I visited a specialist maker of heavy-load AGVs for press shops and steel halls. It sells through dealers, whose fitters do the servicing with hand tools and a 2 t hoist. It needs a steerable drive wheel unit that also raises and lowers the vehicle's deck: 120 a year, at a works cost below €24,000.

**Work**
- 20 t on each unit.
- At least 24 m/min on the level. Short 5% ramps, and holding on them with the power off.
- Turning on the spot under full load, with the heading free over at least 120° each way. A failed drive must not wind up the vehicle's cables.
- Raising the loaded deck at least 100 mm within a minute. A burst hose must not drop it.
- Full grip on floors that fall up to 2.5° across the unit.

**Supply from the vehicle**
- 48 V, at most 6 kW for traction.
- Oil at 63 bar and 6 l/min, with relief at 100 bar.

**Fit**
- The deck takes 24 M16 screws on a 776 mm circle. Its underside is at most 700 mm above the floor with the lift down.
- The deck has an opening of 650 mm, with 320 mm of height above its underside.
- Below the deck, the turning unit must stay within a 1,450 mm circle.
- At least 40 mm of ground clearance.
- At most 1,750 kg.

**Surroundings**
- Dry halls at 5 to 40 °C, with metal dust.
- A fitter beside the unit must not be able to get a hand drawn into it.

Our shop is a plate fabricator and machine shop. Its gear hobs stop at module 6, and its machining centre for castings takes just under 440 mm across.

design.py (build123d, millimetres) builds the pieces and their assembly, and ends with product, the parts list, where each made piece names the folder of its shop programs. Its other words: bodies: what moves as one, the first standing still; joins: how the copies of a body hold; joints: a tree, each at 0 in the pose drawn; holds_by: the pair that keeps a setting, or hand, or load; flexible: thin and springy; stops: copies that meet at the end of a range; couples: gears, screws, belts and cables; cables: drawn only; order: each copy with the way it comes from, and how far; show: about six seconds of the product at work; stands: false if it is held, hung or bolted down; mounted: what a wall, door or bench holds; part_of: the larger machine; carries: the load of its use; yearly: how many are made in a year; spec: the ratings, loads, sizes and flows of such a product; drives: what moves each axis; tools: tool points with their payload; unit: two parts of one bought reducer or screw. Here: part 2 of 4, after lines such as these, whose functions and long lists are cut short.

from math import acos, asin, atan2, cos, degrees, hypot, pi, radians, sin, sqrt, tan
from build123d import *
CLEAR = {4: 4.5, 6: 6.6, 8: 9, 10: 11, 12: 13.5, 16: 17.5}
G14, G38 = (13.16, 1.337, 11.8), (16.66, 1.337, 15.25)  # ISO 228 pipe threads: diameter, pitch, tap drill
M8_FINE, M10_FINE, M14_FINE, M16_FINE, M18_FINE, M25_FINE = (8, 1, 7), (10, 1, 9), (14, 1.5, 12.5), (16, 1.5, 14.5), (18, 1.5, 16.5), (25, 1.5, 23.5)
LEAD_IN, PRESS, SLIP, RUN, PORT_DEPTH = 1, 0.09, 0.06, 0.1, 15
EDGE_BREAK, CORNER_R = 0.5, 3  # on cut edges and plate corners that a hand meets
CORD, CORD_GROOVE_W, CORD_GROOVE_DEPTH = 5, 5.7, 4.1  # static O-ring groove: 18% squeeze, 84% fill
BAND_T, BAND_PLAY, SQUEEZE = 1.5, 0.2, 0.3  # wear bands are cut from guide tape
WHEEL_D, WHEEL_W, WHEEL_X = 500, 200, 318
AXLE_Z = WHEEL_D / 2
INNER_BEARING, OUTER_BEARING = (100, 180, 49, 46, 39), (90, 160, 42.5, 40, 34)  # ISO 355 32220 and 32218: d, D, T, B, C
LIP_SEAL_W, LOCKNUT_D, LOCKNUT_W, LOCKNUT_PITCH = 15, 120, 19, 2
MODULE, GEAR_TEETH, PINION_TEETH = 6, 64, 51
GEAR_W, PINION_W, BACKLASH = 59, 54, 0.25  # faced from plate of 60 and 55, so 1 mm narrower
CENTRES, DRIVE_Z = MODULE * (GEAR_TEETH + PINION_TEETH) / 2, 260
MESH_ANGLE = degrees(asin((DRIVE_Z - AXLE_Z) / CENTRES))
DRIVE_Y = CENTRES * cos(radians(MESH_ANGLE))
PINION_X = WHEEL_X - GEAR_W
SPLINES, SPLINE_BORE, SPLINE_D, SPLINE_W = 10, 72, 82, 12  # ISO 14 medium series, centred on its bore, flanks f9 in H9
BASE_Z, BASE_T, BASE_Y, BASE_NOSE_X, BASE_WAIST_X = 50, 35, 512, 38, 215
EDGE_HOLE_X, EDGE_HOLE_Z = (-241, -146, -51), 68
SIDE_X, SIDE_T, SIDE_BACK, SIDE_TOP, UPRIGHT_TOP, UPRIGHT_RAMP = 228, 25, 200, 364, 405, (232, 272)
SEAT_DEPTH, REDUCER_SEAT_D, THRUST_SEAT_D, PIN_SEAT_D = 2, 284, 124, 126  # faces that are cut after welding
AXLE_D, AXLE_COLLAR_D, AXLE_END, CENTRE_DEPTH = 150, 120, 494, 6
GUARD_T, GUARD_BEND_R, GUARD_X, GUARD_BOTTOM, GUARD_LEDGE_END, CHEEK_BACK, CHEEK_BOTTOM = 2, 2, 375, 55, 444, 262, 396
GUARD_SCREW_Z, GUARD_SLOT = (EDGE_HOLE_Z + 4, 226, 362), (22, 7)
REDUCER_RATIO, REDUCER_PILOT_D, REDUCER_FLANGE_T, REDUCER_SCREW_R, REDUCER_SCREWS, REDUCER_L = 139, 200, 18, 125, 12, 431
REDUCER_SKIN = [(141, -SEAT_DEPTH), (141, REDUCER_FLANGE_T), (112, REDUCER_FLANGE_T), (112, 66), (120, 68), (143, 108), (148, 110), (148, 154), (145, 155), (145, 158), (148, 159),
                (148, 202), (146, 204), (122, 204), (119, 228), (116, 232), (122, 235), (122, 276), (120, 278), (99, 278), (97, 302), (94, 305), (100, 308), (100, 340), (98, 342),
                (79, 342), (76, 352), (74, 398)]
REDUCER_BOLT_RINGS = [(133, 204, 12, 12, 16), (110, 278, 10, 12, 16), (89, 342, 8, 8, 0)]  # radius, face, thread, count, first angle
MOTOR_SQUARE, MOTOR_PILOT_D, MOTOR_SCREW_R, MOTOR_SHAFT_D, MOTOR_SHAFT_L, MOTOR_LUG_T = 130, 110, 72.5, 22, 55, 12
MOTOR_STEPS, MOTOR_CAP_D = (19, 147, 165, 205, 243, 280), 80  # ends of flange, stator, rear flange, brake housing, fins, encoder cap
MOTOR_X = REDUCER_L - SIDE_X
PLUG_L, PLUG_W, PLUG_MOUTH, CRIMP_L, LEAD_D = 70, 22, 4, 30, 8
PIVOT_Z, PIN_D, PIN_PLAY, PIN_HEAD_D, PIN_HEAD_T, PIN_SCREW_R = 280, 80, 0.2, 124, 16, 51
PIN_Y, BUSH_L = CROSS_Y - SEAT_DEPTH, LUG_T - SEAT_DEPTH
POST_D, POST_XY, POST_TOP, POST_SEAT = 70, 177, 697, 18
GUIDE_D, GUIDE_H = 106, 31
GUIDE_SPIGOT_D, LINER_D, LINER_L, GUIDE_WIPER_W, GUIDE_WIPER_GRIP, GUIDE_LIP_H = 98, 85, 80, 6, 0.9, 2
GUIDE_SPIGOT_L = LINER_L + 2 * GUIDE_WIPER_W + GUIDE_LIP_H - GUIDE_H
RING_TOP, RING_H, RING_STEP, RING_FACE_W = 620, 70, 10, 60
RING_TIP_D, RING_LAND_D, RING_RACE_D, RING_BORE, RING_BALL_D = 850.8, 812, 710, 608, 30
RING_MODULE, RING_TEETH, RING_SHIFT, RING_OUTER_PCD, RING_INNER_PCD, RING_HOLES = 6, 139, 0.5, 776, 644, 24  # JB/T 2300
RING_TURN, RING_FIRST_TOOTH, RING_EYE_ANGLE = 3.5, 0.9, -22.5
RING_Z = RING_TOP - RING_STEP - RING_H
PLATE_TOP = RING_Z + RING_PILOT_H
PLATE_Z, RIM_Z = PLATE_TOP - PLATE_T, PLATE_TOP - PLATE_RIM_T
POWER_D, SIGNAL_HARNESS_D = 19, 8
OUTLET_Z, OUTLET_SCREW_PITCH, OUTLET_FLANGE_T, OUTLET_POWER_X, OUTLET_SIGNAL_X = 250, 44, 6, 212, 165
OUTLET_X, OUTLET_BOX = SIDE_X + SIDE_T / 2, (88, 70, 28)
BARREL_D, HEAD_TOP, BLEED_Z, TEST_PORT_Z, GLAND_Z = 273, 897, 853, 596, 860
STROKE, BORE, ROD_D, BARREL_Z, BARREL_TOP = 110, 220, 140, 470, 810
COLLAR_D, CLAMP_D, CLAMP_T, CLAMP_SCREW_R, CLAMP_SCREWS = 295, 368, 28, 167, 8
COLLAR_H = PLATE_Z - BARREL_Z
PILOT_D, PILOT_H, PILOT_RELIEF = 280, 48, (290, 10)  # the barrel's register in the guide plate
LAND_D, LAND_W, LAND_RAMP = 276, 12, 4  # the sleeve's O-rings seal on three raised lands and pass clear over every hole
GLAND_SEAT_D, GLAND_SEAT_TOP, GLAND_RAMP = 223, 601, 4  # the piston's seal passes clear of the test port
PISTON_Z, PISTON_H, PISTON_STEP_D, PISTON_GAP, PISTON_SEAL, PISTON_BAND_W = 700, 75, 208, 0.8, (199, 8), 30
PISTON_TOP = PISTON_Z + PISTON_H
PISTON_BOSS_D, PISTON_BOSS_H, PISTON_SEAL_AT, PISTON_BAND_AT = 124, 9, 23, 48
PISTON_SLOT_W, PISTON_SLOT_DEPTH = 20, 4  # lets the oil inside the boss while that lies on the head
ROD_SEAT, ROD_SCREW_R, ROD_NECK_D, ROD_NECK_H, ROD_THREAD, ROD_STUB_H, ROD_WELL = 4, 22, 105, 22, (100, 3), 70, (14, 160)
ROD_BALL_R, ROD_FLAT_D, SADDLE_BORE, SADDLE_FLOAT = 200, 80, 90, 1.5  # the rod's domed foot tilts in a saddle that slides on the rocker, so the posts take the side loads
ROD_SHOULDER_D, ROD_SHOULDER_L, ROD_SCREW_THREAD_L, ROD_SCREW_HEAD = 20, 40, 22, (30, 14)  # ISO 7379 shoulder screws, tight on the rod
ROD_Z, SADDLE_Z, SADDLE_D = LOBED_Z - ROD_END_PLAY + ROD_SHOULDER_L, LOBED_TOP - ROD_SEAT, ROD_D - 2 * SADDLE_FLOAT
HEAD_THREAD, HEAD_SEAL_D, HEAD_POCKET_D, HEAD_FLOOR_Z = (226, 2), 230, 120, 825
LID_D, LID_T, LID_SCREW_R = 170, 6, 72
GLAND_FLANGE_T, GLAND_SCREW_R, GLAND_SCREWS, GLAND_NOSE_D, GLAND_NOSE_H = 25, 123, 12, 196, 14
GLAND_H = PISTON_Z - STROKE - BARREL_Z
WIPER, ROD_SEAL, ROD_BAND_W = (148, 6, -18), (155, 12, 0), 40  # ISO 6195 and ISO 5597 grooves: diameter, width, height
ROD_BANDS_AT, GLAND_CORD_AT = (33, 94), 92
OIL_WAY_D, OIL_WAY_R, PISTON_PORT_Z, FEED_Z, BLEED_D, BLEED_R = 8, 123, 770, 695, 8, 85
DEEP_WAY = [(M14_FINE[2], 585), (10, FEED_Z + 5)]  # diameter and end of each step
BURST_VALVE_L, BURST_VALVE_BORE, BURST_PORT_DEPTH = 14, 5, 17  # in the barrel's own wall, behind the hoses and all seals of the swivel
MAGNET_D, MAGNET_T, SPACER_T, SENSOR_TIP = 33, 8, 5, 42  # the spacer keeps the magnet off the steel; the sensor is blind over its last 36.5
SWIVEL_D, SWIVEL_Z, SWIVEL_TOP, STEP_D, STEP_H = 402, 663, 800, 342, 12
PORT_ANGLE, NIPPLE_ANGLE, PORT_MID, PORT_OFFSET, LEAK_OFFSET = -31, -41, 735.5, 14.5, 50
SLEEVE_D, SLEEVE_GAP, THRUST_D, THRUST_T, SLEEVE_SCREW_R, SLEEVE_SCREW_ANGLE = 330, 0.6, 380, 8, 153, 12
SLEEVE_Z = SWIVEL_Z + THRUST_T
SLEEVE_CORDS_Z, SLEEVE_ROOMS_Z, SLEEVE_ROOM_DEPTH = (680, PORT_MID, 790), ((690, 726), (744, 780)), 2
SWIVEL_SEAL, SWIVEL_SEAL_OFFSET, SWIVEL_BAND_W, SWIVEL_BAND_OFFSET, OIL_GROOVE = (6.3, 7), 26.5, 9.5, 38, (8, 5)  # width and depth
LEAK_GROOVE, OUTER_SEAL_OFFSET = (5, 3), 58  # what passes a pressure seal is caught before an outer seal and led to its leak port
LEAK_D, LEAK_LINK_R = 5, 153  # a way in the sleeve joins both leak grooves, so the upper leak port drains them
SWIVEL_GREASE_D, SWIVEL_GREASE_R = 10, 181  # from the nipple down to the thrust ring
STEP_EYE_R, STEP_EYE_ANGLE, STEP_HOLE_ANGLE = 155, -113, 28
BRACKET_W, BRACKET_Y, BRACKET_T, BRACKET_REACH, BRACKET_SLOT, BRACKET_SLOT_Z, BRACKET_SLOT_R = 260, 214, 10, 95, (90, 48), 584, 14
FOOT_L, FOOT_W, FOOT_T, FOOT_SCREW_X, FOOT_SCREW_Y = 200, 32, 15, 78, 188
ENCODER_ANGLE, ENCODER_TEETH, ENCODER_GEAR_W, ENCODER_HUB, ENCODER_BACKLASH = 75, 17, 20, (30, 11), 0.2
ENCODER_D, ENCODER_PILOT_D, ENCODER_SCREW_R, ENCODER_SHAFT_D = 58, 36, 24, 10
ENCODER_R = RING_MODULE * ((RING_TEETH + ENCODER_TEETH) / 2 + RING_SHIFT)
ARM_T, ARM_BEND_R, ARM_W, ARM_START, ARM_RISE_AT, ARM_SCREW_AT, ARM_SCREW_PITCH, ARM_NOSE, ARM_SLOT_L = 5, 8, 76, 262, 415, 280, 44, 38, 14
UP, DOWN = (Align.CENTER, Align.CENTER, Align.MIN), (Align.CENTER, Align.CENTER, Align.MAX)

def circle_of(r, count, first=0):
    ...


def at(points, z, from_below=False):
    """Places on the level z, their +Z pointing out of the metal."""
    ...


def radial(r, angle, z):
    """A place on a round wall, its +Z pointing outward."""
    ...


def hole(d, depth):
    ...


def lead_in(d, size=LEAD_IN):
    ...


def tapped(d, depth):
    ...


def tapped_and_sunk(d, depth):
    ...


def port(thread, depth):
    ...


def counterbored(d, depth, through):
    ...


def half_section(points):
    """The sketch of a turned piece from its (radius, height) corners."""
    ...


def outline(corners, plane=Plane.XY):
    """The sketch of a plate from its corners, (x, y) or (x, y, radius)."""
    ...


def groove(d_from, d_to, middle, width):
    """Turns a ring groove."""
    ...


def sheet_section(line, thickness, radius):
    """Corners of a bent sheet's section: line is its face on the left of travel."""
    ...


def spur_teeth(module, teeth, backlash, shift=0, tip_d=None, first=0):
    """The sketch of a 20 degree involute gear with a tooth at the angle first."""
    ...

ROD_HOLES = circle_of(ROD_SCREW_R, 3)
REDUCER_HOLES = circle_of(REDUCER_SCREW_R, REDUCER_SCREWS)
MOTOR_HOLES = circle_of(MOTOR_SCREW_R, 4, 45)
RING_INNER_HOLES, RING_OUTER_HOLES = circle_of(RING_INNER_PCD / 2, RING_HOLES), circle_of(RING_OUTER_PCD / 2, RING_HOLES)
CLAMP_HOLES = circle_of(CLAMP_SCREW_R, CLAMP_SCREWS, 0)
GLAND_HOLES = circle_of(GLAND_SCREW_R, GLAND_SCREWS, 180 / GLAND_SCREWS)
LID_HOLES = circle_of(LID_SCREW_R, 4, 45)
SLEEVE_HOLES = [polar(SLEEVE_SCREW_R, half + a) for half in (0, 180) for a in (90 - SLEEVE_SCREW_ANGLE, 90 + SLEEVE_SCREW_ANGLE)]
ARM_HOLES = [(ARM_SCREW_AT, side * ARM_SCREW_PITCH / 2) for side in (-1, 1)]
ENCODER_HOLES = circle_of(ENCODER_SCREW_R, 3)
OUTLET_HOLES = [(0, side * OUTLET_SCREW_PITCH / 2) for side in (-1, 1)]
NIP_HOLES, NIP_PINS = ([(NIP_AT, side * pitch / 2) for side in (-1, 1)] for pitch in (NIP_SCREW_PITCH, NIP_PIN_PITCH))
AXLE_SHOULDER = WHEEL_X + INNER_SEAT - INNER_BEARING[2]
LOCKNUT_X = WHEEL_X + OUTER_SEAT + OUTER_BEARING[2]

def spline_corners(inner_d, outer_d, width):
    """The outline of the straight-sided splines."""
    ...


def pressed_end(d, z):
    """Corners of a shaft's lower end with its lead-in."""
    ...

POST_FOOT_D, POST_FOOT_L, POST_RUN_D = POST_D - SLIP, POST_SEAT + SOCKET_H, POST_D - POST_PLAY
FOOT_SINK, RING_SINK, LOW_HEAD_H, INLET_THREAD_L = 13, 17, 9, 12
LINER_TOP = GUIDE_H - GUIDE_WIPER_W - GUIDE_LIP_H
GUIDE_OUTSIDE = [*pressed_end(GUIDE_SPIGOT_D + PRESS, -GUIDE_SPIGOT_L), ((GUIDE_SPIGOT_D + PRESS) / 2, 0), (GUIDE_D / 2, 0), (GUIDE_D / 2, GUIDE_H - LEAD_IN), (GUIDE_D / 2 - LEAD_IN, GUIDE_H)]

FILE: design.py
GUIDE_INSIDE = [(LINER_D / 2 + LEAD_IN, GUIDE_H), (LINER_D / 2, GUIDE_H - LEAD_IN), (LINER_D / 2, GUIDE_H - GUIDE_WIPER_W), (POST_D / 2 + 2, GUIDE_H - GUIDE_WIPER_W),
                (POST_D / 2 + 2, LINER_TOP), (LINER_D / 2, LINER_TOP), (LINER_D / 2, LEAD_IN - GUIDE_SPIGOT_L), (LINER_D / 2 + LEAD_IN, -GUIDE_SPIGOT_L)]


def make_guide_sleeve():
    with BuildPart() as part:
        revolve(half_section(GUIDE_OUTSIDE + GUIDE_INSIDE), Axis.Z)
    return part.part


# Lift cylinder: barrel, head and oil swivel are drawn at their height above the floor
BARREL_FOOT = [(COLLAR_D / 2 - LEAD_IN, BARREL_Z), (COLLAR_D / 2, BARREL_Z + LEAD_IN), (COLLAR_D / 2, PLATE_Z), ((PILOT_D - RUN) / 2, PLATE_Z), ((PILOT_D - RUN) / 2, PLATE_Z + PILOT_H)]
BARREL_WAISTS = [(BARREL_D / 2, PLATE_Z + PILOT_H + 10),
                 *[(d / 2, z + side * (LAND_W / 2 + ramp)) for z in SLEEVE_CORDS_Z for d, side, ramp in ((BARREL_D, -1, LAND_RAMP), (LAND_D, -1, 0), (LAND_D, 1, 0), (BARREL_D, 1, LAND_RAMP))], (BARREL_D / 2, BARREL_TOP)]
BARREL_THREAD_Z = (PISTON_TOP + 5, BARREL_TOP - 14)
BARREL_INSIDE = [(HEAD_SEAL_D / 2 + 1.1, BARREL_TOP), (HEAD_SEAL_D / 2, BARREL_TOP - 3), (HEAD_SEAL_D / 2, BARREL_THREAD_Z[1]), (HEAD_THREAD[0] / 2, BARREL_THREAD_Z[1]), (HEAD_THREAD[0] / 2, PISTON_TOP + 1),
                 (BORE / 2, PISTON_TOP + 1), (BORE / 2, GLAND_SEAT_TOP + GLAND_RAMP), (GLAND_SEAT_D / 2, GLAND_SEAT_TOP), (GLAND_SEAT_D / 2, BARREL_Z + 4), (GLAND_SEAT_D / 2 + 1.2, BARREL_Z)]
BARREL_RELIEF, SPOT_R, BOSS_D = (HEAD_THREAD[0] + 1, PISTON_TOP + 3, 4), BARREL_D / 2 - 1.5, 32


def make_barrel():
    with BuildPart() as part:
        revolve(half_section(BARREL_FOOT + BARREL_WAISTS + BARREL_INSIDE), Axis.Z)
        groove(BORE, *BARREL_RELIEF)
        with at(GLAND_HOLES, BARREL_Z, from_below=True):
            tapped(12, 27)
        with at([(OIL_WAY_R, 0)], BARREL_Z, from_below=True):  # stepped way to the rod side
            hole(M14_FINE[0], PORT_DEPTH)
            for d, end in DEEP_WAY:
                hole(d, end - BARREL_Z)
            with Locations((0, 0, BARREL_Z - DEEP_WAY[0][1])):
                Cone(0, M14_FINE[2] / 2, M14_FINE[2] / 2 / tan(radians(59)), align=DOWN, mode=Mode.SUBTRACT)
        with Locations(radial(BARREL_D / 2, 0, FEED_Z)):
            hole(OIL_WAY_D, BARREL_D / 2 - OIL_WAY_R)
        with Locations(radial(BARREL_D / 2, 0, PISTON_PORT_Z), radial(BARREL_D / 2, 0, TEST_PORT_Z)):
            hole(OIL_WAY_D, BARREL_D - BORE)
        with Locations(radial(BARREL_D / 2, 0, PISTON_PORT_Z)):
            port(G14, BURST_PORT_DEPTH)
        with Locations(radial(BARREL_D / 2, 0, TEST_PORT_Z)):
            hole(BOSS_D + 2, BARREL_D / 2 - SPOT_R)
        with Locations(radial(SPOT_R, 0, TEST_PORT_Z)):
            port(G38, PORT_DEPTH)
    return part.part


HEAD_OUTSIDE = [(PISTON_STEP_D / 2, PISTON_TOP), (PISTON_STEP_D / 2, BARREL_THREAD_Z[0]), (HEAD_THREAD[0] / 2 - 1.5, BARREL_THREAD_Z[0]), (HEAD_THREAD[0] / 2, BARREL_THREAD_Z[0] + 1.5), (HEAD_THREAD[0] / 2, BARREL_THREAD_Z[1] + 1),
                ((HEAD_SEAL_D - RUN) / 2, BARREL_THREAD_Z[1] + 1), ((HEAD_SEAL_D - RUN) / 2, BARREL_TOP), (BARREL_D / 2 - EDGE_BREAK, BARREL_TOP), (BARREL_D / 2, BARREL_TOP + EDGE_BREAK),
                (BARREL_D / 2, HEAD_TOP - 2), (BARREL_D / 2 - 2, HEAD_TOP)]
LID_SEAT_R, LID_Z = LID_D / 2 + 0.3, HEAD_TOP - LID_T
HEAD_INSIDE = [(LID_SEAT_R + EDGE_BREAK, HEAD_TOP), (LID_SEAT_R, HEAD_TOP - EDGE_BREAK), (LID_SEAT_R, LID_Z),
               (HEAD_POCKET_D / 2 + EDGE_BREAK, LID_Z), (HEAD_POCKET_D / 2, LID_Z - EDGE_BREAK), (HEAD_POCKET_D / 2, HEAD_FLOOR_Z)]
HEAD_CORD_Z, HEAD_RELIEF = BARREL_TOP - 6.5, (HEAD_THREAD[0] - 3.5, BARREL_THREAD_Z[1] - 1, 4)


def make_cylinder_head():
    with BuildPart() as part:
        revolve(half_section([(0, PISTON_TOP), *HEAD_OUTSIDE, *HEAD_INSIDE, (0, HEAD_FLOOR_Z)]), Axis.Z)
        groove(HEAD_SEAL_D - 2 * CORD_GROOVE_DEPTH, HEAD_SEAL_D, HEAD_CORD_Z, CORD_GROOVE_W)
        groove(HEAD_RELIEF[0], HEAD_SEAL_D, *HEAD_RELIEF[1:])
        with at([(0, 0)], HEAD_FLOOR_Z):  # M18 x 1.5 port for the stroke sensor's flat-faced flange and its seal
            hole(M18_FINE[0], 18)
            hole(M18_FINE[2], HEAD_FLOOR_Z - PISTON_TOP)
        with at(LID_HOLES, LID_Z):
            tapped(6, 13)
        with at([(BLEED_R, 0)], PISTON_TOP, from_below=True):
            hole(BLEED_D, BLEED_Z - PISTON_TOP + 4)
        with Locations(radial(BARREL_D / 2, 0, BLEED_Z), radial(BARREL_D / 2, 180, GLAND_Z)):
            hole(BOSS_D + 2, BARREL_D / 2 - SPOT_R)
        with Locations(radial(SPOT_R, 0, BLEED_Z)):
            port(G38, PORT_DEPTH)
            hole(BLEED_D, SPOT_R - BLEED_R + 4)
        with Locations(radial(SPOT_R, 180, GLAND_Z)):
            hole(M16_FINE[0], 12)
            hole(M16_FINE[2], SPOT_R - HEAD_POCKET_D / 2 + 3)
    return part.part


def make_head_lid():
    with BuildPart() as part:
        with BuildSketch():
            Circle(LID_D / 2)
            with Locations(*LID_HOLES):
                Circle(CLEAR[6] / 2, mode=Mode.SUBTRACT)
        extrude(amount=LID_T)
    return part.part


GLAND_BORE = ROD_D + PISTON_GAP
GLAND_OUTSIDE = [(BARREL_D / 2 - 1.5, -GLAND_FLANGE_T), (BARREL_D / 2 - 0.5, 1 - GLAND_FLANGE_T), (BARREL_D / 2 - 0.5, 0), ((GLAND_SEAT_D - RUN) / 2, 0), ((GLAND_SEAT_D - RUN) / 2, GLAND_H - GLAND_NOSE_H - 2),
                 ((GLAND_SEAT_D - RUN) / 2 - 1, GLAND_H - GLAND_NOSE_H), (GLAND_NOSE_D / 2, GLAND_H - GLAND_NOSE_H), (GLAND_NOSE_D / 2, GLAND_H)]
GLAND_INSIDE = [(GLAND_BORE / 2 + LEAD_IN, GLAND_H), (GLAND_BORE / 2, GLAND_H - LEAD_IN), (GLAND_BORE / 2, -GLAND_FLANGE_T)]
GLAND_GROOVES = [(WIPER[0], WIPER[2], WIPER[1] + BAND_PLAY), (ROD_SEAL[0], ROD_SEAL[2], ROD_SEAL[1] + 0.5)] + [(ROD_D + 2 * BAND_T, z, ROD_BAND_W + BAND_PLAY) for z in ROD_BANDS_AT]


def make_gland():
    with BuildPart() as part:
        revolve(half_section(GLAND_OUTSIDE + GLAND_INSIDE), Axis.Z)
        for d, middle, width in GLAND_GROOVES:
            groove(ROD_D, d, middle, width)
        groove(GLAND_SEAT_D - 2 * CORD_GROOVE_DEPTH, GLAND_SEAT_D, GLAND_CORD_AT, CORD_GROOVE_W)
        with at(GLAND_HOLES, -GLAND_FLANGE_T, from_below=True):
            counterbored(12, 13, GLAND_FLANGE_T)
    return part.part


CLAMP_GAP = 0.2  # the ring stops short of the plate, so that it clamps the collar
CLAMP_Z, CLAMP_RECESS = PLATE_Z - CLAMP_GAP - CLAMP_T, COLLAR_H - CLAMP_GAP


def make_clamp_ring():
    with BuildPart() as part:
        Cylinder(CLAMP_D / 2, CLAMP_T, align=UP)
        with at([(0, 0)], CLAMP_T):
            hole(BARREL_D + 3, CLAMP_T)
            hole(COLLAR_D + 1, CLAMP_RECESS)
        with at(CLAMP_HOLES, CLAMP_T):
            hole(CLEAR[16], CLAMP_T)
    return part.part


def on_dome(r, flat_z=0):
    """Radius and height of a point on the rod's domed foot, whose flat lies at flat_z."""
    return r, flat_z + sqrt(ROD_BALL_R ** 2 - (ROD_FLAT_D / 2) ** 2) - sqrt(ROD_BALL_R ** 2 - r ** 2)


ROD_L = PISTON_Z - ROD_Z
ROD_DOME = [on_dome(ROD_FLAT_D / 2), on_dome((ROD_D - RUN) / 2 - 1.5)]
ROD_SECTION = [ROD_DOME[1], ((ROD_D - RUN) / 2, ROD_DOME[1][1] + 2), ((ROD_D - RUN) / 2, ROD_L), ((ROD_NECK_D - RUN) / 2, ROD_L), ((ROD_NECK_D - RUN) / 2, ROD_L + ROD_NECK_H),
               (ROD_THREAD[0] / 2, ROD_L + ROD_NECK_H), (ROD_THREAD[0] / 2, ROD_L + ROD_STUB_H - 2), (ROD_THREAD[0] / 2 - 2, ROD_L + ROD_STUB_H)]
ROD_RELIEF = (ROD_THREAD[0] - 4.5, ROD_L + ROD_NECK_H + 3, 6)


def make_piston_rod():
    with BuildPart() as part:
        with BuildSketch(Plane.XZ):
            with BuildLine():
                RadiusArc(*ROD_DOME, -ROD_BALL_R)
                Polyline(*ROD_SECTION, (0, ROD_L + ROD_STUB_H), (0, 0), ROD_DOME[0])
            make_face()
        revolve(axis=Axis.Z)
        groove(ROD_NECK_D - 2 * CORD_GROOVE_DEPTH, ROD_NECK_D, ROD_L + ROD_NECK_H / 2, CORD_GROOVE_W)
        groove(ROD_RELIEF[0], ROD_NECK_D, *ROD_RELIEF[1:])
        with at([(0, 0)], ROD_L + ROD_STUB_H):
            hole(*ROD_WELL)
            hole(MAGNET_D + 0.1, MAGNET_T + SPACER_T)
        with at(ROD_HOLES, 0, from_below=True):
            tapped(16, 28)
    return part.part


SADDLE_CUP = [on_dome(r, ROD_Z - SADDLE_Z) for r in (SADDLE_D / 2 - LEAD_IN, SADDLE_BORE / 2)]
SADDLE_H = SADDLE_CUP[0][1]
SADDLE_OUTSIDE = [(SADDLE_D / 2 - EDGE_BREAK, 0), (SADDLE_D / 2, EDGE_BREAK), (SADDLE_D / 2, SADDLE_H - EDGE_BREAK), (SADDLE_D / 2 - EDGE_BREAK, SADDLE_H)]
SADDLE_INSIDE = [(SADDLE_BORE / 2, EDGE_BREAK), (SADDLE_BORE / 2 + EDGE_BREAK, 0)]


def make_rod_saddle():
    """Its cup and its underside are greased with MoS2 paste."""
    with BuildPart() as part:
        with BuildSketch(Plane.XZ):
            with BuildLine():
                RadiusArc(*SADDLE_CUP, ROD_BALL_R)
                Polyline(SADDLE_CUP[1], *SADDLE_INSIDE, *SADDLE_OUTSIDE, SADDLE_CUP[0])
            make_face()
        revolve(axis=Axis.Z)
    return part.part


PISTON_D = BORE - PISTON_GAP
PISTON_OUTSIDE = [(PISTON_STEP_D / 2, 0), (PISTON_STEP_D / 2, 11), (PISTON_D / 2, 11), (PISTON_D / 2, PISTON_H - PISTON_BOSS_H), (PISTON_BOSS_D / 2, PISTON_H - PISTON_BOSS_H), (PISTON_BOSS_D / 2, PISTON_H)]
PISTON_INSIDE = [(ROD_THREAD[0] / 2, PISTON_H), (ROD_THREAD[0] / 2, ROD_NECK_H + 2), (ROD_NECK_D / 2, ROD_NECK_H + 2), (ROD_NECK_D / 2, 3), (ROD_NECK_D / 2 + 1, 0)]
PISTON_GROOVES = [(PISTON_SEAL[0], PISTON_SEAL_AT, PISTON_SEAL[1] + BAND_PLAY), (BORE - 2 * BAND_T, PISTON_BAND_AT, PISTON_BAND_W + BAND_PLAY)]
SPANNER_HOLES, SPANNER_HOLE = circle_of(80, 2), (10, 12)


def make_piston():
    with BuildPart() as part:
        revolve(half_section(PISTON_OUTSIDE + PISTON_INSIDE), Axis.Z)
        for d, middle, width in PISTON_GROOVES:
            groove(d, BORE, middle, width)
        with Locations((0, 0, PISTON_H)):
            Box(PISTON_SLOT_W, BORE, PISTON_SLOT_DEPTH, align=DOWN, mode=Mode.SUBTRACT)
        with at(SPANNER_HOLES, PISTON_H - PISTON_BOSS_H):
            hole(*SPANNER_HOLE)
    return part.part


# Oil swivel
SLEEVE_BORE, SLEEVE_TOP = LAND_D + RUN, SWIVEL_TOP + STEP_H
SLEEVE_GROOVES = [(LAND_D + 2 * CORD_GROOVE_DEPTH, z, CORD_GROOVE_W) for z in SLEEVE_CORDS_Z]
SLEEVE_ROOMS = [(LAND_D + 2 * SLEEVE_ROOM_DEPTH, (a + b) / 2, b - a) for a, b in SLEEVE_ROOMS_Z]

PORTS_Z, LEAKS_Z = [PORT_MID + side * PORT_OFFSET for side in (-1, 1)], [PORT_MID + side * LEAK_OFFSET for side in (-1, 1)]
STEP_EYE = polar(STEP_EYE_R, STEP_EYE_ANGLE)
STEP_HOLES = [STEP_EYE, *circle_of(STEP_EYE_R, 2, STEP_HOLE_ANGLE)]
LEAK_LINK_AT, LEAK_LINK_L, LEAK_LINK_THREAD_L = (-LEAK_LINK_R, 0), LEAKS_Z[1] + LEAK_D / 2 + 1 - SLEEVE_Z, 11


def make_swivel_sleeve():
    with BuildPart() as part:
        revolve(half_section([(SLEEVE_BORE / 2 + LEAD_IN, SLEEVE_Z), (SLEEVE_D / 2 - LEAD_IN, SLEEVE_Z), (SLEEVE_D / 2, SLEEVE_Z + LEAD_IN), (SLEEVE_D / 2, SWIVEL_TOP + 0.4), (STEP_D / 2, SWIVEL_TOP + 0.4),
                              (STEP_D / 2, SLEEVE_TOP - LEAD_IN), (STEP_D / 2 - LEAD_IN, SLEEVE_TOP), (SLEEVE_BORE / 2, SLEEVE_TOP), (SLEEVE_BORE / 2, SLEEVE_Z + LEAD_IN)]), Axis.Z)
        for d, middle, width in SLEEVE_GROOVES + SLEEVE_ROOMS:
            groove(BARREL_D, d, middle, width)
        with Locations(*[radial(SLEEVE_D / 2, 0, z) for z in PORTS_Z]):
            hole(OIL_WAY_D, SLEEVE_D - BARREL_D)
            lead_in(OIL_WAY_D)
        with at([LEAK_LINK_AT], SLEEVE_Z, from_below=True):  # drilled from the foot and plugged there
            hole(M10_FINE[0], LEAK_LINK_THREAD_L)
            hole(M10_FINE[2], LEAK_LINK_L)
        with Locations(*[radial(SLEEVE_D / 2, 180, z) for z in LEAKS_Z]):
            hole(LEAK_D, SLEEVE_D / 2 - LEAK_LINK_R)
            lead_in(LEAK_D, EDGE_BREAK)
        with at(SLEEVE_HOLES, SLEEVE_Z, from_below=True):
            tapped(10, 20)
        with at(STEP_HOLES, SLEEVE_TOP):
            tapped(10, 20)
    return part.part


HOUSING_BORE = SLEEVE_D + SLEEVE_GAP
SWIVEL_SEALS_Z = [PORT_MID + offset for offset in (-OUTER_SEAL_OFFSET, -SWIVEL_SEAL_OFFSET, 0, SWIVEL_SEAL_OFFSET, OUTER_SEAL_OFFSET)]
SWIVEL_BANDS_Z = [PORT_MID + side * SWIVEL_BAND_OFFSET for side in (-1, 1)]
HOUSING_GROOVES = [(SLEEVE_D + 2 * depth, z, width) for (width, depth), heights in
                   ((SWIVEL_SEAL, SWIVEL_SEALS_Z), (OIL_GROOVE, PORTS_Z), (LEAK_GROOVE, LEAKS_Z), ((SWIVEL_BAND_W + BAND_PLAY, BAND_T), SWIVEL_BANDS_Z)) for z in heights]
SWIVEL_GREASE_AT, SWIVEL_GREASE_L = polar(SWIVEL_GREASE_R, NIPPLE_ANGLE - PORT_ANGLE), LEAKS_Z[1] + 2.5 - SLEEVE_Z
PORT_SPOT_R, PORT_SPOT_D, LEAK_SPOT_R = SWIVEL_D / 2 - 1, 20, SWIVEL_D / 2 - 4
TORQUE_ARM_ANGLES = (170, 190)  # two M12 for the vehicle's torque arm, above the guide posts


def make_swivel_housing():
    """Its ports lie along +x."""
    with BuildPart() as part:
        r, bore_r, recess_r, floor = SWIVEL_D / 2, HOUSING_BORE / 2, THRUST_D / 2 + 1, SWIVEL_Z + 1
        revolve(half_section([(recess_r + EDGE_BREAK, floor), (r - LEAD_IN, floor), (r, floor + LEAD_IN), (r, SWIVEL_TOP - 2), (r - 2, SWIVEL_TOP), (bore_r + LEAD_IN, SWIVEL_TOP), (bore_r, SWIVEL_TOP - LEAD_IN),
                              (bore_r, SLEEVE_Z), (recess_r, SLEEVE_Z), (recess_r, floor + EDGE_BREAK)]), Axis.Z)
        for d, middle, width in HOUSING_GROOVES:
            groove(SLEEVE_D, d, middle, width)
        for heights, seat_r, way_d in ((PORTS_Z, PORT_SPOT_R, OIL_GROOVE[0] - 1), (LEAKS_Z, LEAK_SPOT_R, LEAK_D)):  # ISO 1179 G1/4 ports
            with Locations(*[radial(r, 0, z) for z in heights]):
                hole(PORT_SPOT_D, r - seat_r)
                lead_in(PORT_SPOT_D, EDGE_BREAK)
                hole(way_d, r - bore_r + 2)
            with Locations(*[radial(seat_r, 0, z) for z in heights]):
                port(G14, PORT_DEPTH)
                lead_in(G14[0], EDGE_BREAK)
        with Locations(radial(r, NIPPLE_ANGLE - PORT_ANGLE, LEAKS_Z[1])):
            port(M8_FINE, 10)
            hole(LEAK_D, r - SWIVEL_GREASE_R)
        with at([SWIVEL_GREASE_AT], SLEEVE_Z, from_below=True):
            hole(SWIVEL_GREASE_D, SWIVEL_GREASE_L)
        with Locations(*[radial(r, angle, LEAKS_Z[1]) for angle in TORQUE_ARM_ANGLES]):
            tapped_and_sunk(12, 18)
    return part.part


def make_thrust_ring():
    with BuildPart() as part:
        with BuildSketch():
            Circle(THRUST_D / 2)
            Circle(LAND_D / 2 + 2, mode=Mode.SUBTRACT)
            with Locations(*SLEEVE_HOLES):
                Circle(CLEAR[10] / 2, mode=Mode.SUBTRACT)
        extrude(amount=THRUST_T)
    return part.part


def make_bracket_wall():
    """y is the height above the floor."""
    with BuildPart() as part:
        with BuildSketch():
            with Locations((0, PLATE_TOP)):
                Rectangle(BRACKET_W, SWIVEL_Z - BRACKET_T - PLATE_TOP, align=(Align.CENTER, Align.MIN))
            with Locations((0, BRACKET_SLOT_Z)):
                RectangleRounded(*BRACKET_SLOT, BRACKET_SLOT_R, mode=Mode.SUBTRACT)
        extrude(amount=BRACKET_T)
    return part.part


def make_bracket_top():
    with BuildPart() as part:
        with BuildSketch():
            with Locations((0, BRACKET_REACH)):
                Rectangle(BRACKET_W, BRACKET_Y - BRACKET_REACH, align=(Align.CENTER, Align.MIN))
            Circle(LAND_D / 2 + 2, mode=Mode.SUBTRACT)
            with Locations(*SLEEVE_HOLES[:2]):
                Circle(CLEAR[10] / 2, mode=Mode.SUBTRACT)
        extrude(amount=BRACKET_T)
    return part.part


def make_bracket_foot():
    with BuildPart() as part:
        Box(FOOT_L, FOOT_W, FOOT_T, align=UP)
        with at([(side * FOOT_SCREW_X, 0) for side in (-1, 1)], FOOT_T):
            hole(10, FOOT_T)
    return part.part


# Swivel encoder
ARM_LINE = [(ARM_START, PLATE_Z), (ARM_RISE_AT, PLATE_Z), (ARM_RISE_AT, RING_Z), (ENCODER_R + ARM_NOSE, RING_Z)]


def make_encoder_bracket():
    with BuildPart() as part:
        extrude(outline(sheet_section(ARM_LINE, ARM_T, ARM_BEND_R), Plane.XZ), ARM_W / 2, both=True)
        with BuildSketch(Plane.XY.offset(PLATE_Z)):  # slots to set the pinion's backlash
            with Locations(*ARM_HOLES):
                SlotOverall(ARM_SLOT_L, CLEAR[8])
        extrude(amount=-ARM_T, mode=Mode.SUBTRACT)
        with at([(ENCODER_R, 0)], RING_Z):
            hole(ENCODER_PILOT_D + 0.3, ARM_T)
        with at([(ENCODER_R + x, y) for x, y in ENCODER_HOLES], RING_Z):
            hole(CLEAR[4], ARM_T)
    return part.part


def make_encoder_pinion():
    with BuildPart() as part:
        Cylinder(ENCODER_HUB[0] / 2, ENCODER_HUB[1], align=UP)
        extrude(Pos(0, 0, ENCODER_HUB[1]) * spur_teeth(RING_MODULE, ENCODER_TEETH, ENCODER_BACKLASH), ENCODER_GEAR_W, dir=(0, 0, 1))
        with at([(0, 0)], 0, from_below=True):
            hole(ENCODER_SHAFT_D, ENCODER_HUB[1] + ENCODER_GEAR_W)
        with Locations(radial(ENCODER_HUB[0] / 2, 0, ENCODER_HUB[1] / 2 - 0.5)):
            hole(5, ENCODER_HUB[0] / 2)
    return part.part


# Bought units
BALL_Z = (RING_H + RING_STEP) / 2


def make_slewing_outer_ring():
    """z = 0 is the inner ring's underside, as on the inner ring."""
    with BuildPart() as part:
        top, race_r = RING_STEP + RING_H, RING_RACE_D / 2
        extrude(Pos(0, 0, RING_STEP) * spur_teeth(RING_MODULE, RING_TEETH, ENCODER_BACKLASH, RING_SHIFT, RING_TIP_D, RING_FIRST_TOOTH), RING_FACE_W, dir=(0, 0, 1))
        revolve(half_section([(0, RING_STEP), (RING_LAND_D / 2, RING_STEP), (RING_LAND_D / 2, top - 1.5), (RING_LAND_D / 2 - 1.5, top), (0, top)]), Axis.Z)
        revolve(half_section([(0, 0), (race_r + 1, 0), (race_r + 1, RING_H + 0.05), (race_r - 7, RING_H + 0.05), (race_r - 7, RING_H + 1.5), (race_r + 1, RING_H + 4), (race_r + 1, top - 1), (race_r + 2, top), (0, top)]), Axis.Z, mode=Mode.SUBTRACT)
        with Locations((0, 0, BALL_Z)):
            Torus(race_r, RING_BALL_D / 2 + 0.03, mode=Mode.SUBTRACT)
        with at(RING_OUTER_HOLES, top):
            hole(16, RING_H)
        with at([polar(RING_OUTER_PCD / 2, RING_EYE_ANGLE)], top):
            hole(10, 22)
    return part.part


def make_slewing_inner_ring():
    # its row of balls is drawn as one ring and its two lip seals are left out
    with BuildPart() as part:
        bore_r, race_r = RING_BORE / 2, RING_RACE_D / 2
        revolve(half_section([(bore_r, 0), (race_r - 1, 0), (race_r - 1, RING_H), (bore_r + 1.5, RING_H), (bore_r, RING_H - 1.5)]), Axis.Z)
        with Locations((0, 0, BALL_Z)):
            Torus(race_r, RING_BALL_D / 2)
        with at(RING_INNER_HOLES, RING_H):
            hole(16, RING_H)
            hole(20, 6)
    return part.part


OUTPUT_SHOULDER, OUTPUT_END = SIDE_X - PINION_X, SIDE_X - PINION_X - PINION_W + 2
OUTPUT_CORE_R = SPLINE_BORE / 2 - 0.02
OUTPUT_SECTION = [(0, OUTPUT_END), (OUTPUT_CORE_R, OUTPUT_END), (OUTPUT_CORE_R, OUTPUT_SHOULDER), (52, OUTPUT_SHOULDER), (52, 116), (118, 116), (118, 196), (30.1, 196), (30.1, 140), (0, 140)]
INPUT_SECTION = [(0, 140.2), (30, 140.2), (30, 238), (92, 238), (92, 272), (20, 272), (20, 310), (70, 310), (70, 336), (25, 336), (25, REDUCER_L - 8), (0, REDUCER_L - 8)]


def cap_head(d):
    Cylinder(HEAD_D[d] / 2, d, align=UP)
    with Locations((0, 0, d)):
        hex_socket(HEX_KEY[d], 0.55 * d)


def hexagon(across_flats):
    return outline(circle_of(across_flats / sqrt(3), 6))


def hex_socket(across_flats, depth):
    add(Solid.extrude(hexagon(across_flats).face(), (0, 0, -depth)), mode=Mode.SUBTRACT)


def motor_square(corner):
    h = MOTOR_SQUARE / 2
    return [(sx * a, sy * b) for sx, sy, flip in ((1, 1, 1), (-1, 1, -1), (-1, -1, 1), (1, -1, -1)) for a, b in ((h, h - corner), (h - corner, h))[::flip]]


def make_reducer_housing():
    """z = 0 lies in the side plate's inner face, +z runs toward the motor, y is up."""
    with BuildPart() as part:
        pilot_r, adapter_z = (REDUCER_PILOT_D - SLIP) / 2, REDUCER_SKIN[-1][1]
        revolve(half_section([(0, -SIDE_T), (pilot_r - 1, -SIDE_T), (pilot_r, 1 - SIDE_T), (pilot_r, -SEAT_DEPTH), *REDUCER_SKIN, (0, adapter_z)]), Axis.Z)
        extrude(outline(motor_square(5), Plane.XY.offset(adapter_z)), REDUCER_L - adapter_z)
        for r, face, d, count, first in REDUCER_BOLT_RINGS:
            with at(circle_of(r, count, first), face):
                cap_head(d)
        with Locations(Location((0, 148 + 13, 116), (0, 60, 0))):  # lifting eye
            Torus(13, 2.5)
        with Locations(radial(147, 86, 131)):  # oil plug
            cap_head(12)
        revolve(Rot(0, 0, 82) * half_section([(147, 163), (148.8, 163), (148.8, 190), (147, 190)]), Axis.Z, 25)  # rating plate
        with at(circle_of(133, 2, 151), 204):  # jacking holes
            hole(10, 15)
        with Locations(*[radial(96, angle + half, 289) for angle in (121, 151) for half in (0, 180)]):  # cast pads on the first stage
            Box(22, 16, 9, align=UP)
        room = [(52.05, -SIDE_T), (52.05, 115), (122, 115), (122, 198), (96, 200), (96, 274), (74, 278), (74, 338), (25.05, 338), (25.05, 385), (45, 385), (45, REDUCER_L - 6), (MOTOR_PILOT_D / 2, REDUCER_L - 6), (MOTOR_PILOT_D / 2, REDUCER_L)]
        revolve(half_section([(0, -SIDE_T), *room, (0, REDUCER_L)]), Axis.Z, mode=Mode.SUBTRACT)
        with at(REDUCER_HOLES, REDUCER_FLANGE_T):
            hole(CLEAR[12], REDUCER_FLANGE_T + SEAT_DEPTH)
        with at(MOTOR_HOLES, REDUCER_L):
            hole(8, 20)
        with Locations(Location((-MOTOR_SQUARE / 2, 0, REDUCER_L - 17), (0, -90, 0))):  # plug over the clamp screw
            hole(14, 2)
    return part.part


def make_reducer_output():
    # output shaft and last planet carrier as one solid, without teeth
    with BuildPart() as part:
        revolve(half_section(OUTPUT_SECTION), Axis.Z)
        extrude(outline(spline_corners(SPLINE_BORE - 2, SPLINE_D, SPLINE_W - SLIP), Plane.XY.offset(OUTPUT_END + LEAD_IN)), OUTPUT_SHOULDER - OUTPUT_END - LEAD_IN, dir=(0, 0, 1))
        with at([(0, 0)], OUTPUT_END, from_below=True):
            hole(16, 36)
    return part.part


def make_reducer_input():
    # clamp hub and the first two stages as one solid, all at the motor's speed
    with BuildPart() as part:
        revolve(half_section(INPUT_SECTION), Axis.Z)
        with at([(0, 0)], REDUCER_L):
            hole(MOTOR_SHAFT_D, MOTOR_SHAFT_L + 3)
    return part.part


ROTOR_SECTION = [(0, -MOTOR_SHAFT_L), (MOTOR_SHAFT_D / 2 - 1, -MOTOR_SHAFT_L), (MOTOR_SHAFT_D / 2, 1 - MOTOR_SHAFT_L), (MOTOR_SHAFT_D / 2, -6), (15, -6), (15, 22), (38, 22), (38, 145), (12.5, 145),
                 (12.5, 180), (45, 180), (45, 186), (12.5, 186), (12.5, 250), (22, 250), (22, 253), (0, 253)]  # shaft, magnets, brake disc, encoder disc
TERMINAL_BOX, TERMINAL_BOX_AT = (62, 32, 62), (8, 72, 171)
ENCODER_OUTLET = (-12, 54, 261)


def make_motor_body():
    """z = 0 bears on the reducer, y is up."""
    with BuildPart() as part:
        flange, stator, rear, brake, fins, cap = MOTOR_STEPS
        h = MOTOR_SQUARE / 2
        Cylinder((MOTOR_PILOT_D - SLIP) / 2, 5, align=DOWN)
        extrude(outline(motor_square(5)), MOTOR_LUG_T)
        extrude(outline(motor_square(24), Plane.XY.offset(MOTOR_LUG_T)), stator - MOTOR_LUG_T)
        with at(circle_of(MOTOR_SCREW_R + 3, 4, 45), stator):  # flutes for the flange screws
            hole(22, stator - MOTOR_LUG_T)
        for turn in (0, 90, 180, 270):  # sunken panels between the ribs of the stator
            with Locations(*[Rot(0, 0, turn) * Pos(h, y, (flange + stator) / 2) for y in (-33, 33)]):
                Box(5, 5, stator - flange, mode=Mode.SUBTRACT)
            with Locations(Rot(0, 0, turn) * Pos(h, 0, (flange + stator) / 2)):
                Box(4, 52, stator - flange, mode=Mode.SUBTRACT)
        extrude(outline(motor_square(8), Plane.XY.offset(stator)), rear - stator)
        extrude(outline([(*p, 30) for p in motor_square(27)], Plane.XY.offset(rear)), fins - rear)
        with at(circle_of(MOTOR_SCREW_R + 5, 4, 45), rear):  # scoops for the tie screws
            Cone(12, 4, fins - rear - 20, align=UP, mode=Mode.SUBTRACT)
        with at(circle_of(MOTOR_SCREW_R + 2, 4, 45), rear):
            cap_head(8)
        with Locations((0, h - 2, flange + 30)):  # rating plate
            Box(44, 1.2, 36)
        with BuildSketch(Plane.XY.offset(brake)):  # cooling fins
            with Locations(*[(0, y) for y in range(-52, 20, 8)]):
                Rectangle(2 * MOTOR_SQUARE, 4)
            Circle(h - 14, mode=Mode.SUBTRACT)
        extrude(amount=fins - brake, mode=Mode.SUBTRACT)
        with Locations((0, 0, fins)):
            Cylinder(MOTOR_CAP_D / 2 + 5, 5, align=UP)
            Cylinder(MOTOR_CAP_D / 2, cap - fins, align=UP)
        fillet(part.edges().group_by(Axis.Z)[-1], 4)
        with at(circle_of(MOTOR_CAP_D / 2 + 8, 4, 45), fins):  # ears and screws of the encoder cap
            Cylinder(6, 3, align=UP)
        with at(circle_of(MOTOR_CAP_D / 2 + 9, 4, 45), fins + 3):
            cap_head(4)
        with Locations((ENCODER_OUTLET[0], 26, ENCODER_OUTLET[2])):
            Box(34, 34, 26)
        with Locations(Location(ENCODER_OUTLET, (-90, 0, 0))):
            Cylinder(8, 14, align=DOWN)
            add(Solid.extrude(hexagon(19).face(), (0, 0, -6)).moved(Pos(0, 0, -4)))  # its gland's nut
        with Locations(TERMINAL_BOX_AT):
            Box(*TERMINAL_BOX)
        with at(MOTOR_HOLES, MOTOR_LUG_T):
            hole(CLEAR[8], MOTOR_LUG_T)
        revolve(half_section([(0, -5), (15.05, -5), (15.05, 21), (38.7, 21), (38.7, 146), (12.55, 146), (12.55, 179.7), (46, 179.7), (46, 186.3), (12.55, 186.3), (12.55, 249), (24, 249), (24, 255), (0, 255)]), Axis.Z, mode=Mode.SUBTRACT)
    return part.part


def make_motor_rotor():
    with BuildPart() as part:
        revolve(half_section(ROTOR_SECTION), Axis.Z)
    return part.part


def make_power_plug():
    """Single-pole 120 A housing; its lead enters at z = 0."""
    with BuildPart() as part:
        Box(PLUG_W, PLUG_W, PLUG_L, align=UP)
        with Locations((0, PLUG_W / 2, PLUG_L)):
            Box(PLUG_W, PLUG_W, 18, align=DOWN, mode=Mode.SUBTRACT)
        with Locations((PLUG_W / 2, 0, 0), (0, PLUG_W / 2, 0)):
            Box(3, 3, PLUG_L - 24, align=UP)
        Box(PLUG_W - 3, PLUG_W - 3, PLUG_L - 20, align=UP, mode=Mode.SUBTRACT)
        with Locations((0, -PLUG_W / 4 + 0.75, PLUG_L)):  # mouth of the contact's blade
            Box(PLUG_W - 3, PLUG_W / 2 - 1.5, 18, align=DOWN, mode=Mode.SUBTRACT)
        with Locations((0, 0, PLUG_MOUTH)):  # the contact's crimp barrel
            Cylinder(LEAD_D / 2 + 1.5, PLUG_L - 20 - PLUG_MOUTH, align=UP)
        with at([(0, 0)], 0, from_below=True):
            hole(LEAD_D, CRIMP_L)
    return part.part


def roller_path(size):
    """Radius and height at the large and the small end of a tapered roller bearing's cup."""
    d, outside, width, cone_w, cup_w = size
    return (outside / 2 - 6, width - cup_w), (outside / 2 - 6 - cup_w * tan(radians(15)), width)


def make_bearing_cone(size, corner=LEAD_IN):
    """With its rollers; z = 0 is its back face."""
    with BuildPart() as part:
        (large_r, large_z), _ = roller_path(size)
        bore_r, cone_w = size[0] / 2, size[3]
        small_r = large_r - (cone_w - 3 - large_z) * tan(radians(15))
        revolve(half_section([(bore_r + corner, 0), (bore_r + 17, 0), (bore_r + 17, large_z - 4), (large_r - 0.02, large_z), (small_r - 0.02, cone_w - 3), (bore_r + 10, cone_w), (bore_r, cone_w), (bore_r, corner)]), Axis.Z)
    return part.part


def make_bearing_cup(size):
    with BuildPart() as part:
        large, small = roller_path(size)
        revolve(half_section([large, (size[1] / 2, large[1]), (size[1] / 2, small[1] - 1.5), (size[1] / 2 - 1.5, small[1]), small]), Axis.Z)
    return part.part


def make_lip_seal():
    with BuildPart() as part:
        shaft_r, r = AXLE_D / 2, INNER_BEARING[1] / 2
        revolve(half_section([(shaft_r + 1, 0), (r, 0), (r, LIP_SEAL_W), (r - 4, LIP_SEAL_W), (r - 4, 4), (shaft_r + 5, 4), (shaft_r + 5, 13), (shaft_r + 1, 13), (shaft_r - SQUEEZE, 10), (shaft_r + 1, 5)]), Axis.Z)
    return part.part


def make_guide_liner():
    # the graphite plugs in its wall are left out
    with BuildPart() as part:
        revolve(half_section([((LINER_D + SLIP) / 2, 0), *[(r, LINER_L - z) for r, z in pressed_end(LINER_D + SLIP, 0)[::-1]], (POST_D / 2, LINER_L), (POST_D / 2, LEAD_IN), (POST_D / 2 + LEAD_IN, 0)]), Axis.Z)
    return part.part


def make_guide_wiper():
    """Its lip points toward +z."""
    with BuildPart() as part:
        r, lip_r = (LINER_D + SLIP) / 2, POST_RUN_D / 2 - GUIDE_WIPER_GRIP
        revolve(half_section([(lip_r + 2, 0), (r, 0), (r, GUIDE_WIPER_W), (lip_r + 3, GUIDE_WIPER_W - 1), (lip_r + 1, GUIDE_WIPER_W), (lip_r, GUIDE_WIPER_W - 1)]), Axis.Z)
    return part.part


def make_locknut():
    with BuildPart() as part:
        revolve(half_section([(OUTER_BEARING[0] / 2, 0), (LOCKNUT_D / 2 - 6, 0), (LOCKNUT_D / 2, 3), (LOCKNUT_D / 2, LOCKNUT_W), (OUTER_BEARING[0] / 2, LOCKNUT_W)]), Axis.Z)
        with PolarLocations(LOCKNUT_D / 2, 4):
            Box(8, 10, LOCKNUT_W, align=UP, mode=Mode.SUBTRACT)
    return part.part


def make_ring(bore, outside, width):
    """A seal, wiper, wear band or magnet, about its middle plane."""
    with BuildPart() as part:
        Cylinder(outside / 2, width)
        Cylinder(bore / 2, width, mode=Mode.SUBTRACT)
    return part.part


def make_o_ring(bore):
    with BuildPart() as part:
        Torus((bore + CORD) / 2, CORD / 2)
    return part.part


SENSOR_H = 50


def make_stroke_sensor():
    with BuildPart() as part:
        extrude(hexagon(46), 10)
        Cylinder(19, SENSOR_H, align=UP)
        Cylinder(M18_FINE[0] / 2, 15, align=DOWN)
        Cylinder(5, HEAD_FLOOR_Z - PISTON_Z - ROD_STUB_H + STROKE + SENSOR_TIP, align=DOWN)
    return part.part


ENCODER_L, ENCODER_FLAT = 56, 4.5


def make_encoder_body():
    with BuildPart() as part:
        Cylinder(ENCODER_D / 2, ENCODER_L, align=DOWN)
        Cylinder(ENCODER_PILOT_D / 2, 10, align=UP)
        with at([(0, 0)], 10):
            hole(ENCODER_SHAFT_D + 0.05, 30)
        with at(ENCODER_HOLES, 0):
            hole(4, 8)
    return part.part


def make_encoder_shaft():
    with BuildPart() as part:
        with Locations((0, 0, -20)):
            Cylinder(ENCODER_SHAFT_D / 2 - 0.01, 50, align=UP)
        with Locations((ENCODER_FLAT + 1, 0, 12)):
            Box(2, ENCODER_SHAFT_D, 18, align=UP, mode=Mode.SUBTRACT)
    return part.part


def make_sensor_plug():
    """M12 cable plug; its cable enters at z = 0."""
    with BuildPart() as part:
        revolve(half_section([(0, 0), (4.5, 0), (6.5, 14), (6.5, 30), (7.5, 30), (7.5, 42), (6, 42), (6, 50), (0, 50)]), Axis.Z)
    return part.part


def make_inlet(size, cable_d, shell_d, height):
    """A keyed receptacle that is screwed into the guide plate; its cable leaves downward."""
    with BuildPart() as part:
        Cylinder(size[0] / 2, INLET_THREAD_L, align=DOWN)
        extrude(hexagon(max(shell_d, size[0] + 3)), 5)
        Cylinder(shell_d / 2 - 1, height, align=UP)
        with at([(0, 0)], height):
            hole(shell_d - 5, height / 2)
        with Locations((shell_d / 2 - 2.5, 0, height)):
            Box(2, 2, height / 2, align=DOWN)
        with at([(0, 0)], -INLET_THREAD_L, from_below=True):
            hole(cable_d, INLET_THREAD_L)
    return part.part


def make_drive_outlet():
    """Takes a motor's plugs from above and its harness from below; z = 0 bears on the side plate's edge, y is up."""
    with BuildPart() as part:
        length, height, depth = OUTLET_BOX
        Box(SIDE_T, height, OUTLET_FLANGE_T, align=UP)
        with Locations((-(SIDE_T + length) / 2, 0, 0)):
            Box(*OUTLET_BOX, align=UP)
        with at(OUTLET_HOLES, OUTLET_FLANGE_T):
            hole(CLEAR[6], OUTLET_FLANGE_T)
        poles_x = -SIDE_T / 2 - 2 - 1.5 * PLUG_W
        with Locations(Location((poles_x, height / 2, depth / 2), (-90, 0, 0))):
            with GridLocations(PLUG_W, 0, 3, 1):
                Box(PLUG_W - 1, PLUG_W, 18, align=DOWN, mode=Mode.SUBTRACT)
        with Locations(Location((9 - SIDE_T / 2 - length, height / 2, depth - 9), (-90, 0, 0))):  # M12 socket and, beside it, the brake's terminals
            hole(12, 10)
            with Locations((-3, 13, 0), (3, 13, 0)):
                hole(3, 10)
        for x, d in ((OUTLET_POWER_X, POWER_D), (OUTLET_SIGNAL_X, SIGNAL_HARNESS_D)):
            with Locations(Location((x - OUTLET_X, -height / 2, depth / 2), (90, 0, 0))):
                hole(d, 15)
    return part.part


def make_burst_valve():
    # its spring-held plate is left out
    with BuildPart() as part:
        Cylinder(G14[0] / 2, BURST_VALVE_L, align=DOWN)
        hole(BURST_VALVE_BORE, BURST_VALVE_L)
        hex_socket(6, 3)
    return part.part


# Bought fasteners and fittings
HEAD_D, HEX_KEY = {4: 7, 6: 10, 8: 13, 10: 16, 12: 18, 16: 24}, {4: 3, 6: 5, 8: 6, 10: 8, 12: 10, 16: 14}


def make_cap_screw(d, length):
    with BuildPart() as part:
        Cylinder(d / 2, length, align=DOWN)
        cap_head(d)
    return part.part


def make_low_screw(length):
    with BuildPart() as part:
        Cylinder(8, length, align=DOWN)
        Cylinder(HEAD_D[16] / 2, LOW_HEAD_H, align=UP)
        with Locations((0, 0, LOW_HEAD_H)):
            hex_socket(12, 5.5)
    return part.part


def make_shoulder_screw():
    with BuildPart() as part:
        head_d, head_h = ROD_SCREW_HEAD
        Cylinder(8, ROD_SHOULDER_L + ROD_SCREW_THREAD_L, align=DOWN)
        Cylinder(ROD_SHOULDER_D / 2, ROD_SHOULDER_L, align=DOWN)
        Cylinder(head_d / 2, head_h, align=UP)
        with Locations((0, 0, head_h)):
            hex_socket(10, 8)
    return part.part


def make_button_screw(length):
    with BuildPart() as part:
        with BuildSketch(Plane.XZ):
            with BuildLine():
                Polyline((2.2, 3.3), (0, 3.3), (0, -length), (3, -length), (3, 0), (5.25, 0), (5.25, 0.5))
                ThreePointArc((5.25, 0.5), (4, 2.2), (2.2, 3.3))
            make_face()
        revolve(axis=Axis.Z)
        with Locations((0, 0, 3.3)):
            hex_socket(3.6, 2)
    return part.part


WASHER_T = 1.6


def make_washer(bore, outside):
    with BuildPart() as part:
        Cylinder(outside / 2, WASHER_T, align=UP)
        Cylinder(bore / 2, WASHER_T, align=UP, mode=Mode.SUBTRACT)
    return part.part


CLIP_T, SENSOR_LEAD_D = 1, 6


def clip_eye(d):
    """Where a clip holds its cable, from its screw."""
    return 9 + d / 2 + CLIP_T, 0, d / 2 + CLIP_T


def make_cable_clip(d):
    """z = 0 bears on the wall; the cable runs along y."""
    with BuildPart() as part:
        with Locations((-7, 0, 0)):
            Box(clip_eye(d)[0] + 7, 12, 2 * CLIP_T, align=(Align.MIN, Align.CENTER, Align.MIN))
        with Locations(Location(clip_eye(d), (90, 0, 0))):
            Cylinder(d / 2 + CLIP_T, 12)
            Cylinder(d / 2, 12, mode=Mode.SUBTRACT)
        with at([(0, 0)], 2 * CLIP_T):
            hole(CLEAR[6], 2 * CLIP_T)
    return part.part


def make_dowel(d, length):
    with BuildPart() as part:
        Cylinder(d / 2, length, align=UP)
        chamfer(part.edges().filter_by(GeomType.CIRCLE), d / 10)
    return part.part


def make_screw_plug(d, length, head_d=0, head_h=0):
    """A set screw or pipe plug, with or without a collar."""
    with BuildPart() as part:
        Cylinder(d / 2, length, align=DOWN)
        if head_d:
            Cylinder(head_d / 2, head_h, align=UP)
            chamfer(part.edges().group_by(Axis.Z)[-1], 1)
        with Locations((0, 0, head_h)):
            hex_socket(round(d / 2), 0.45 * (length + head_h))
    return part.part


BOSS_L = 35


def make_port_extension():
    with BuildPart() as part:
        revolve(half_section([(3, -12), (G38[0] / 2, -12), (G38[0] / 2, 0), (BOSS_D / 2, 0), (BOSS_D / 2, BOSS_L - 1.5), (BOSS_D / 2 - 1.5, BOSS_L), (G14[0] / 2, BOSS_L), (G14[0] / 2, BOSS_L - 14), (3, BOSS_L - 14)]), Axis.Z)
    return part.part


NIPPLE_HEAD = [(2.4, 5.5), (3.25, 7), (3.25, 8), (2, 10), (0, 10)]  # DIN 71412, for a DIN 1283 coupler of 15


def make_grease_nipple():
    with BuildPart() as part:
        revolve(half_section([(0, -5.5), (4, -5.5), (4, 0), (2.4, 0), *NIPPLE_HEAD]), Axis.Z)
        extrude(hexagon(9), 3)
    return part.part


def make_angled_nipple():
    """Its head leans by 45 degrees toward +x."""
    with BuildPart() as part:
        Cylinder(M8_FINE[0] / 2, 5.5, align=DOWN)
        extrude(hexagon(9), 11)
        neck = Location((1.5, 0, 10.5), (0, 45, 0))
        revolve(neck * half_section([(0, -3), (2.4, -3), *NIPPLE_HEAD]), Axis.Z.located(neck))
    return part.part


EYE_THREAD_L = 24


def make_lifting_eye():
    # drawn as one solid, without its swivel
    with BuildPart() as part:
        revolve(half_section([(0, -EYE_THREAD_L), (8, -EYE_THREAD_L), (8, 0), (16, 0), (16, 5), (11, 12), (0, 12)]), Axis.Z)
        with Locations((0, 0, 32)):
            Torus(24, 6.5, rotation=(90, 0, 0))
    return part.part


def make_cable_gland():
    with BuildPart() as part:
        revolve(half_section([(3.5, -8), (8, -8), (8, 0), (7.6, 0), (7.6, 5.5), (10.6, 5.5), (10.6, 19), (7.6, 25), (3.5, 25)]), Axis.Z)
        extrude(hexagon(19), 3.5)
        with at([(0, 0)], 25):
            hole(7, 33)
    return part.part


# Places. Copy 1 of a pair belongs to the left wheel and the front drive; copy 2 is the same turned about z.
SIDES = [Rot(0, 0, 0), Rot(0, 0, 180)]
FLIP = Rot(180, 0, 0)


def outboard(x, y=0, z=AXLE_Z):
    """On the left side, x from the middle and y toward the front, +Z pointing outboard."""
    return Location(Plane(origin=(-x, -y, z), x_dir=(0, -1, 0), z_dir=(-1, 0, 0)))


def inboard(x):
    """On the front drive's axis, +Z pointing toward the motor."""
    return Location(Plane(origin=(x, -DRIVE_Y, DRIVE_Z), x_dir=(0, 1, 0), z_dir=(1, 0, 0)))

def frontward(y, z, x=0):
    return Location(Plane(origin=(x, -y, z), x_dir=(1, 0, 0), z_dir=(0, -1, 0)))


def pointing(origin, way):
    return Location(Plane(origin=origin, z_dir=way))


def both(place):
    return [side * place for side in SIDES]


def pattern(places, points, z=0, turn=Location()):
    return [place * Pos(x, y, z) * turn for place in places for x, y in points]


HERE = [Location()]
WHEELS = both(outboard(WHEEL_X) * Rot(0, 0, MESH_ANGLE - 360 / GEAR_TEETH))
PINION_TURN = MESH_ANGLE
PINIONS = both(outboard(PINION_X, DRIVE_Y, DRIVE_Z) * Rot(0, 0, PINION_TURN))
REDUCERS, MOTORS = both(inboard(-SIDE_X)), both(inboard(MOTOR_X))
OUTPUTS = [place * Rot(0, 0, -PINION_TURN) for place in REDUCERS]
INNER_BEARINGS, OUTER_BEARINGS = both(outboard(AXLE_SHOULDER)), both(outboard(LOCKNUT_X) * FLIP)
KEEPERS, PINS, GUARDS = both(outboard(SIDE_X + SIDE_T)), both(frontward(PIN_Y, PIVOT_Z)), both(outboard(SIDE_X, 0, 0))
NIP_GUARDS = [place * Rot(0, 0, MESH_ANGLE) for place in KEEPERS]
GUARD_SCREWS = [[side * frontward(BASE_Y + GUARD_T, z, EDGE_HOLE_X[0]) for z in (EDGE_HOLE_Z, *GUARD_SCREW_Z[1:])] for side in SIDES]
NIP_SCREWS = [pattern([place], NIP_HOLES, GUARD_T) for place in NIP_GUARDS]
ALL_GUARD_SCREWS = sum(GUARD_SCREWS + NIP_SCREWS, [])
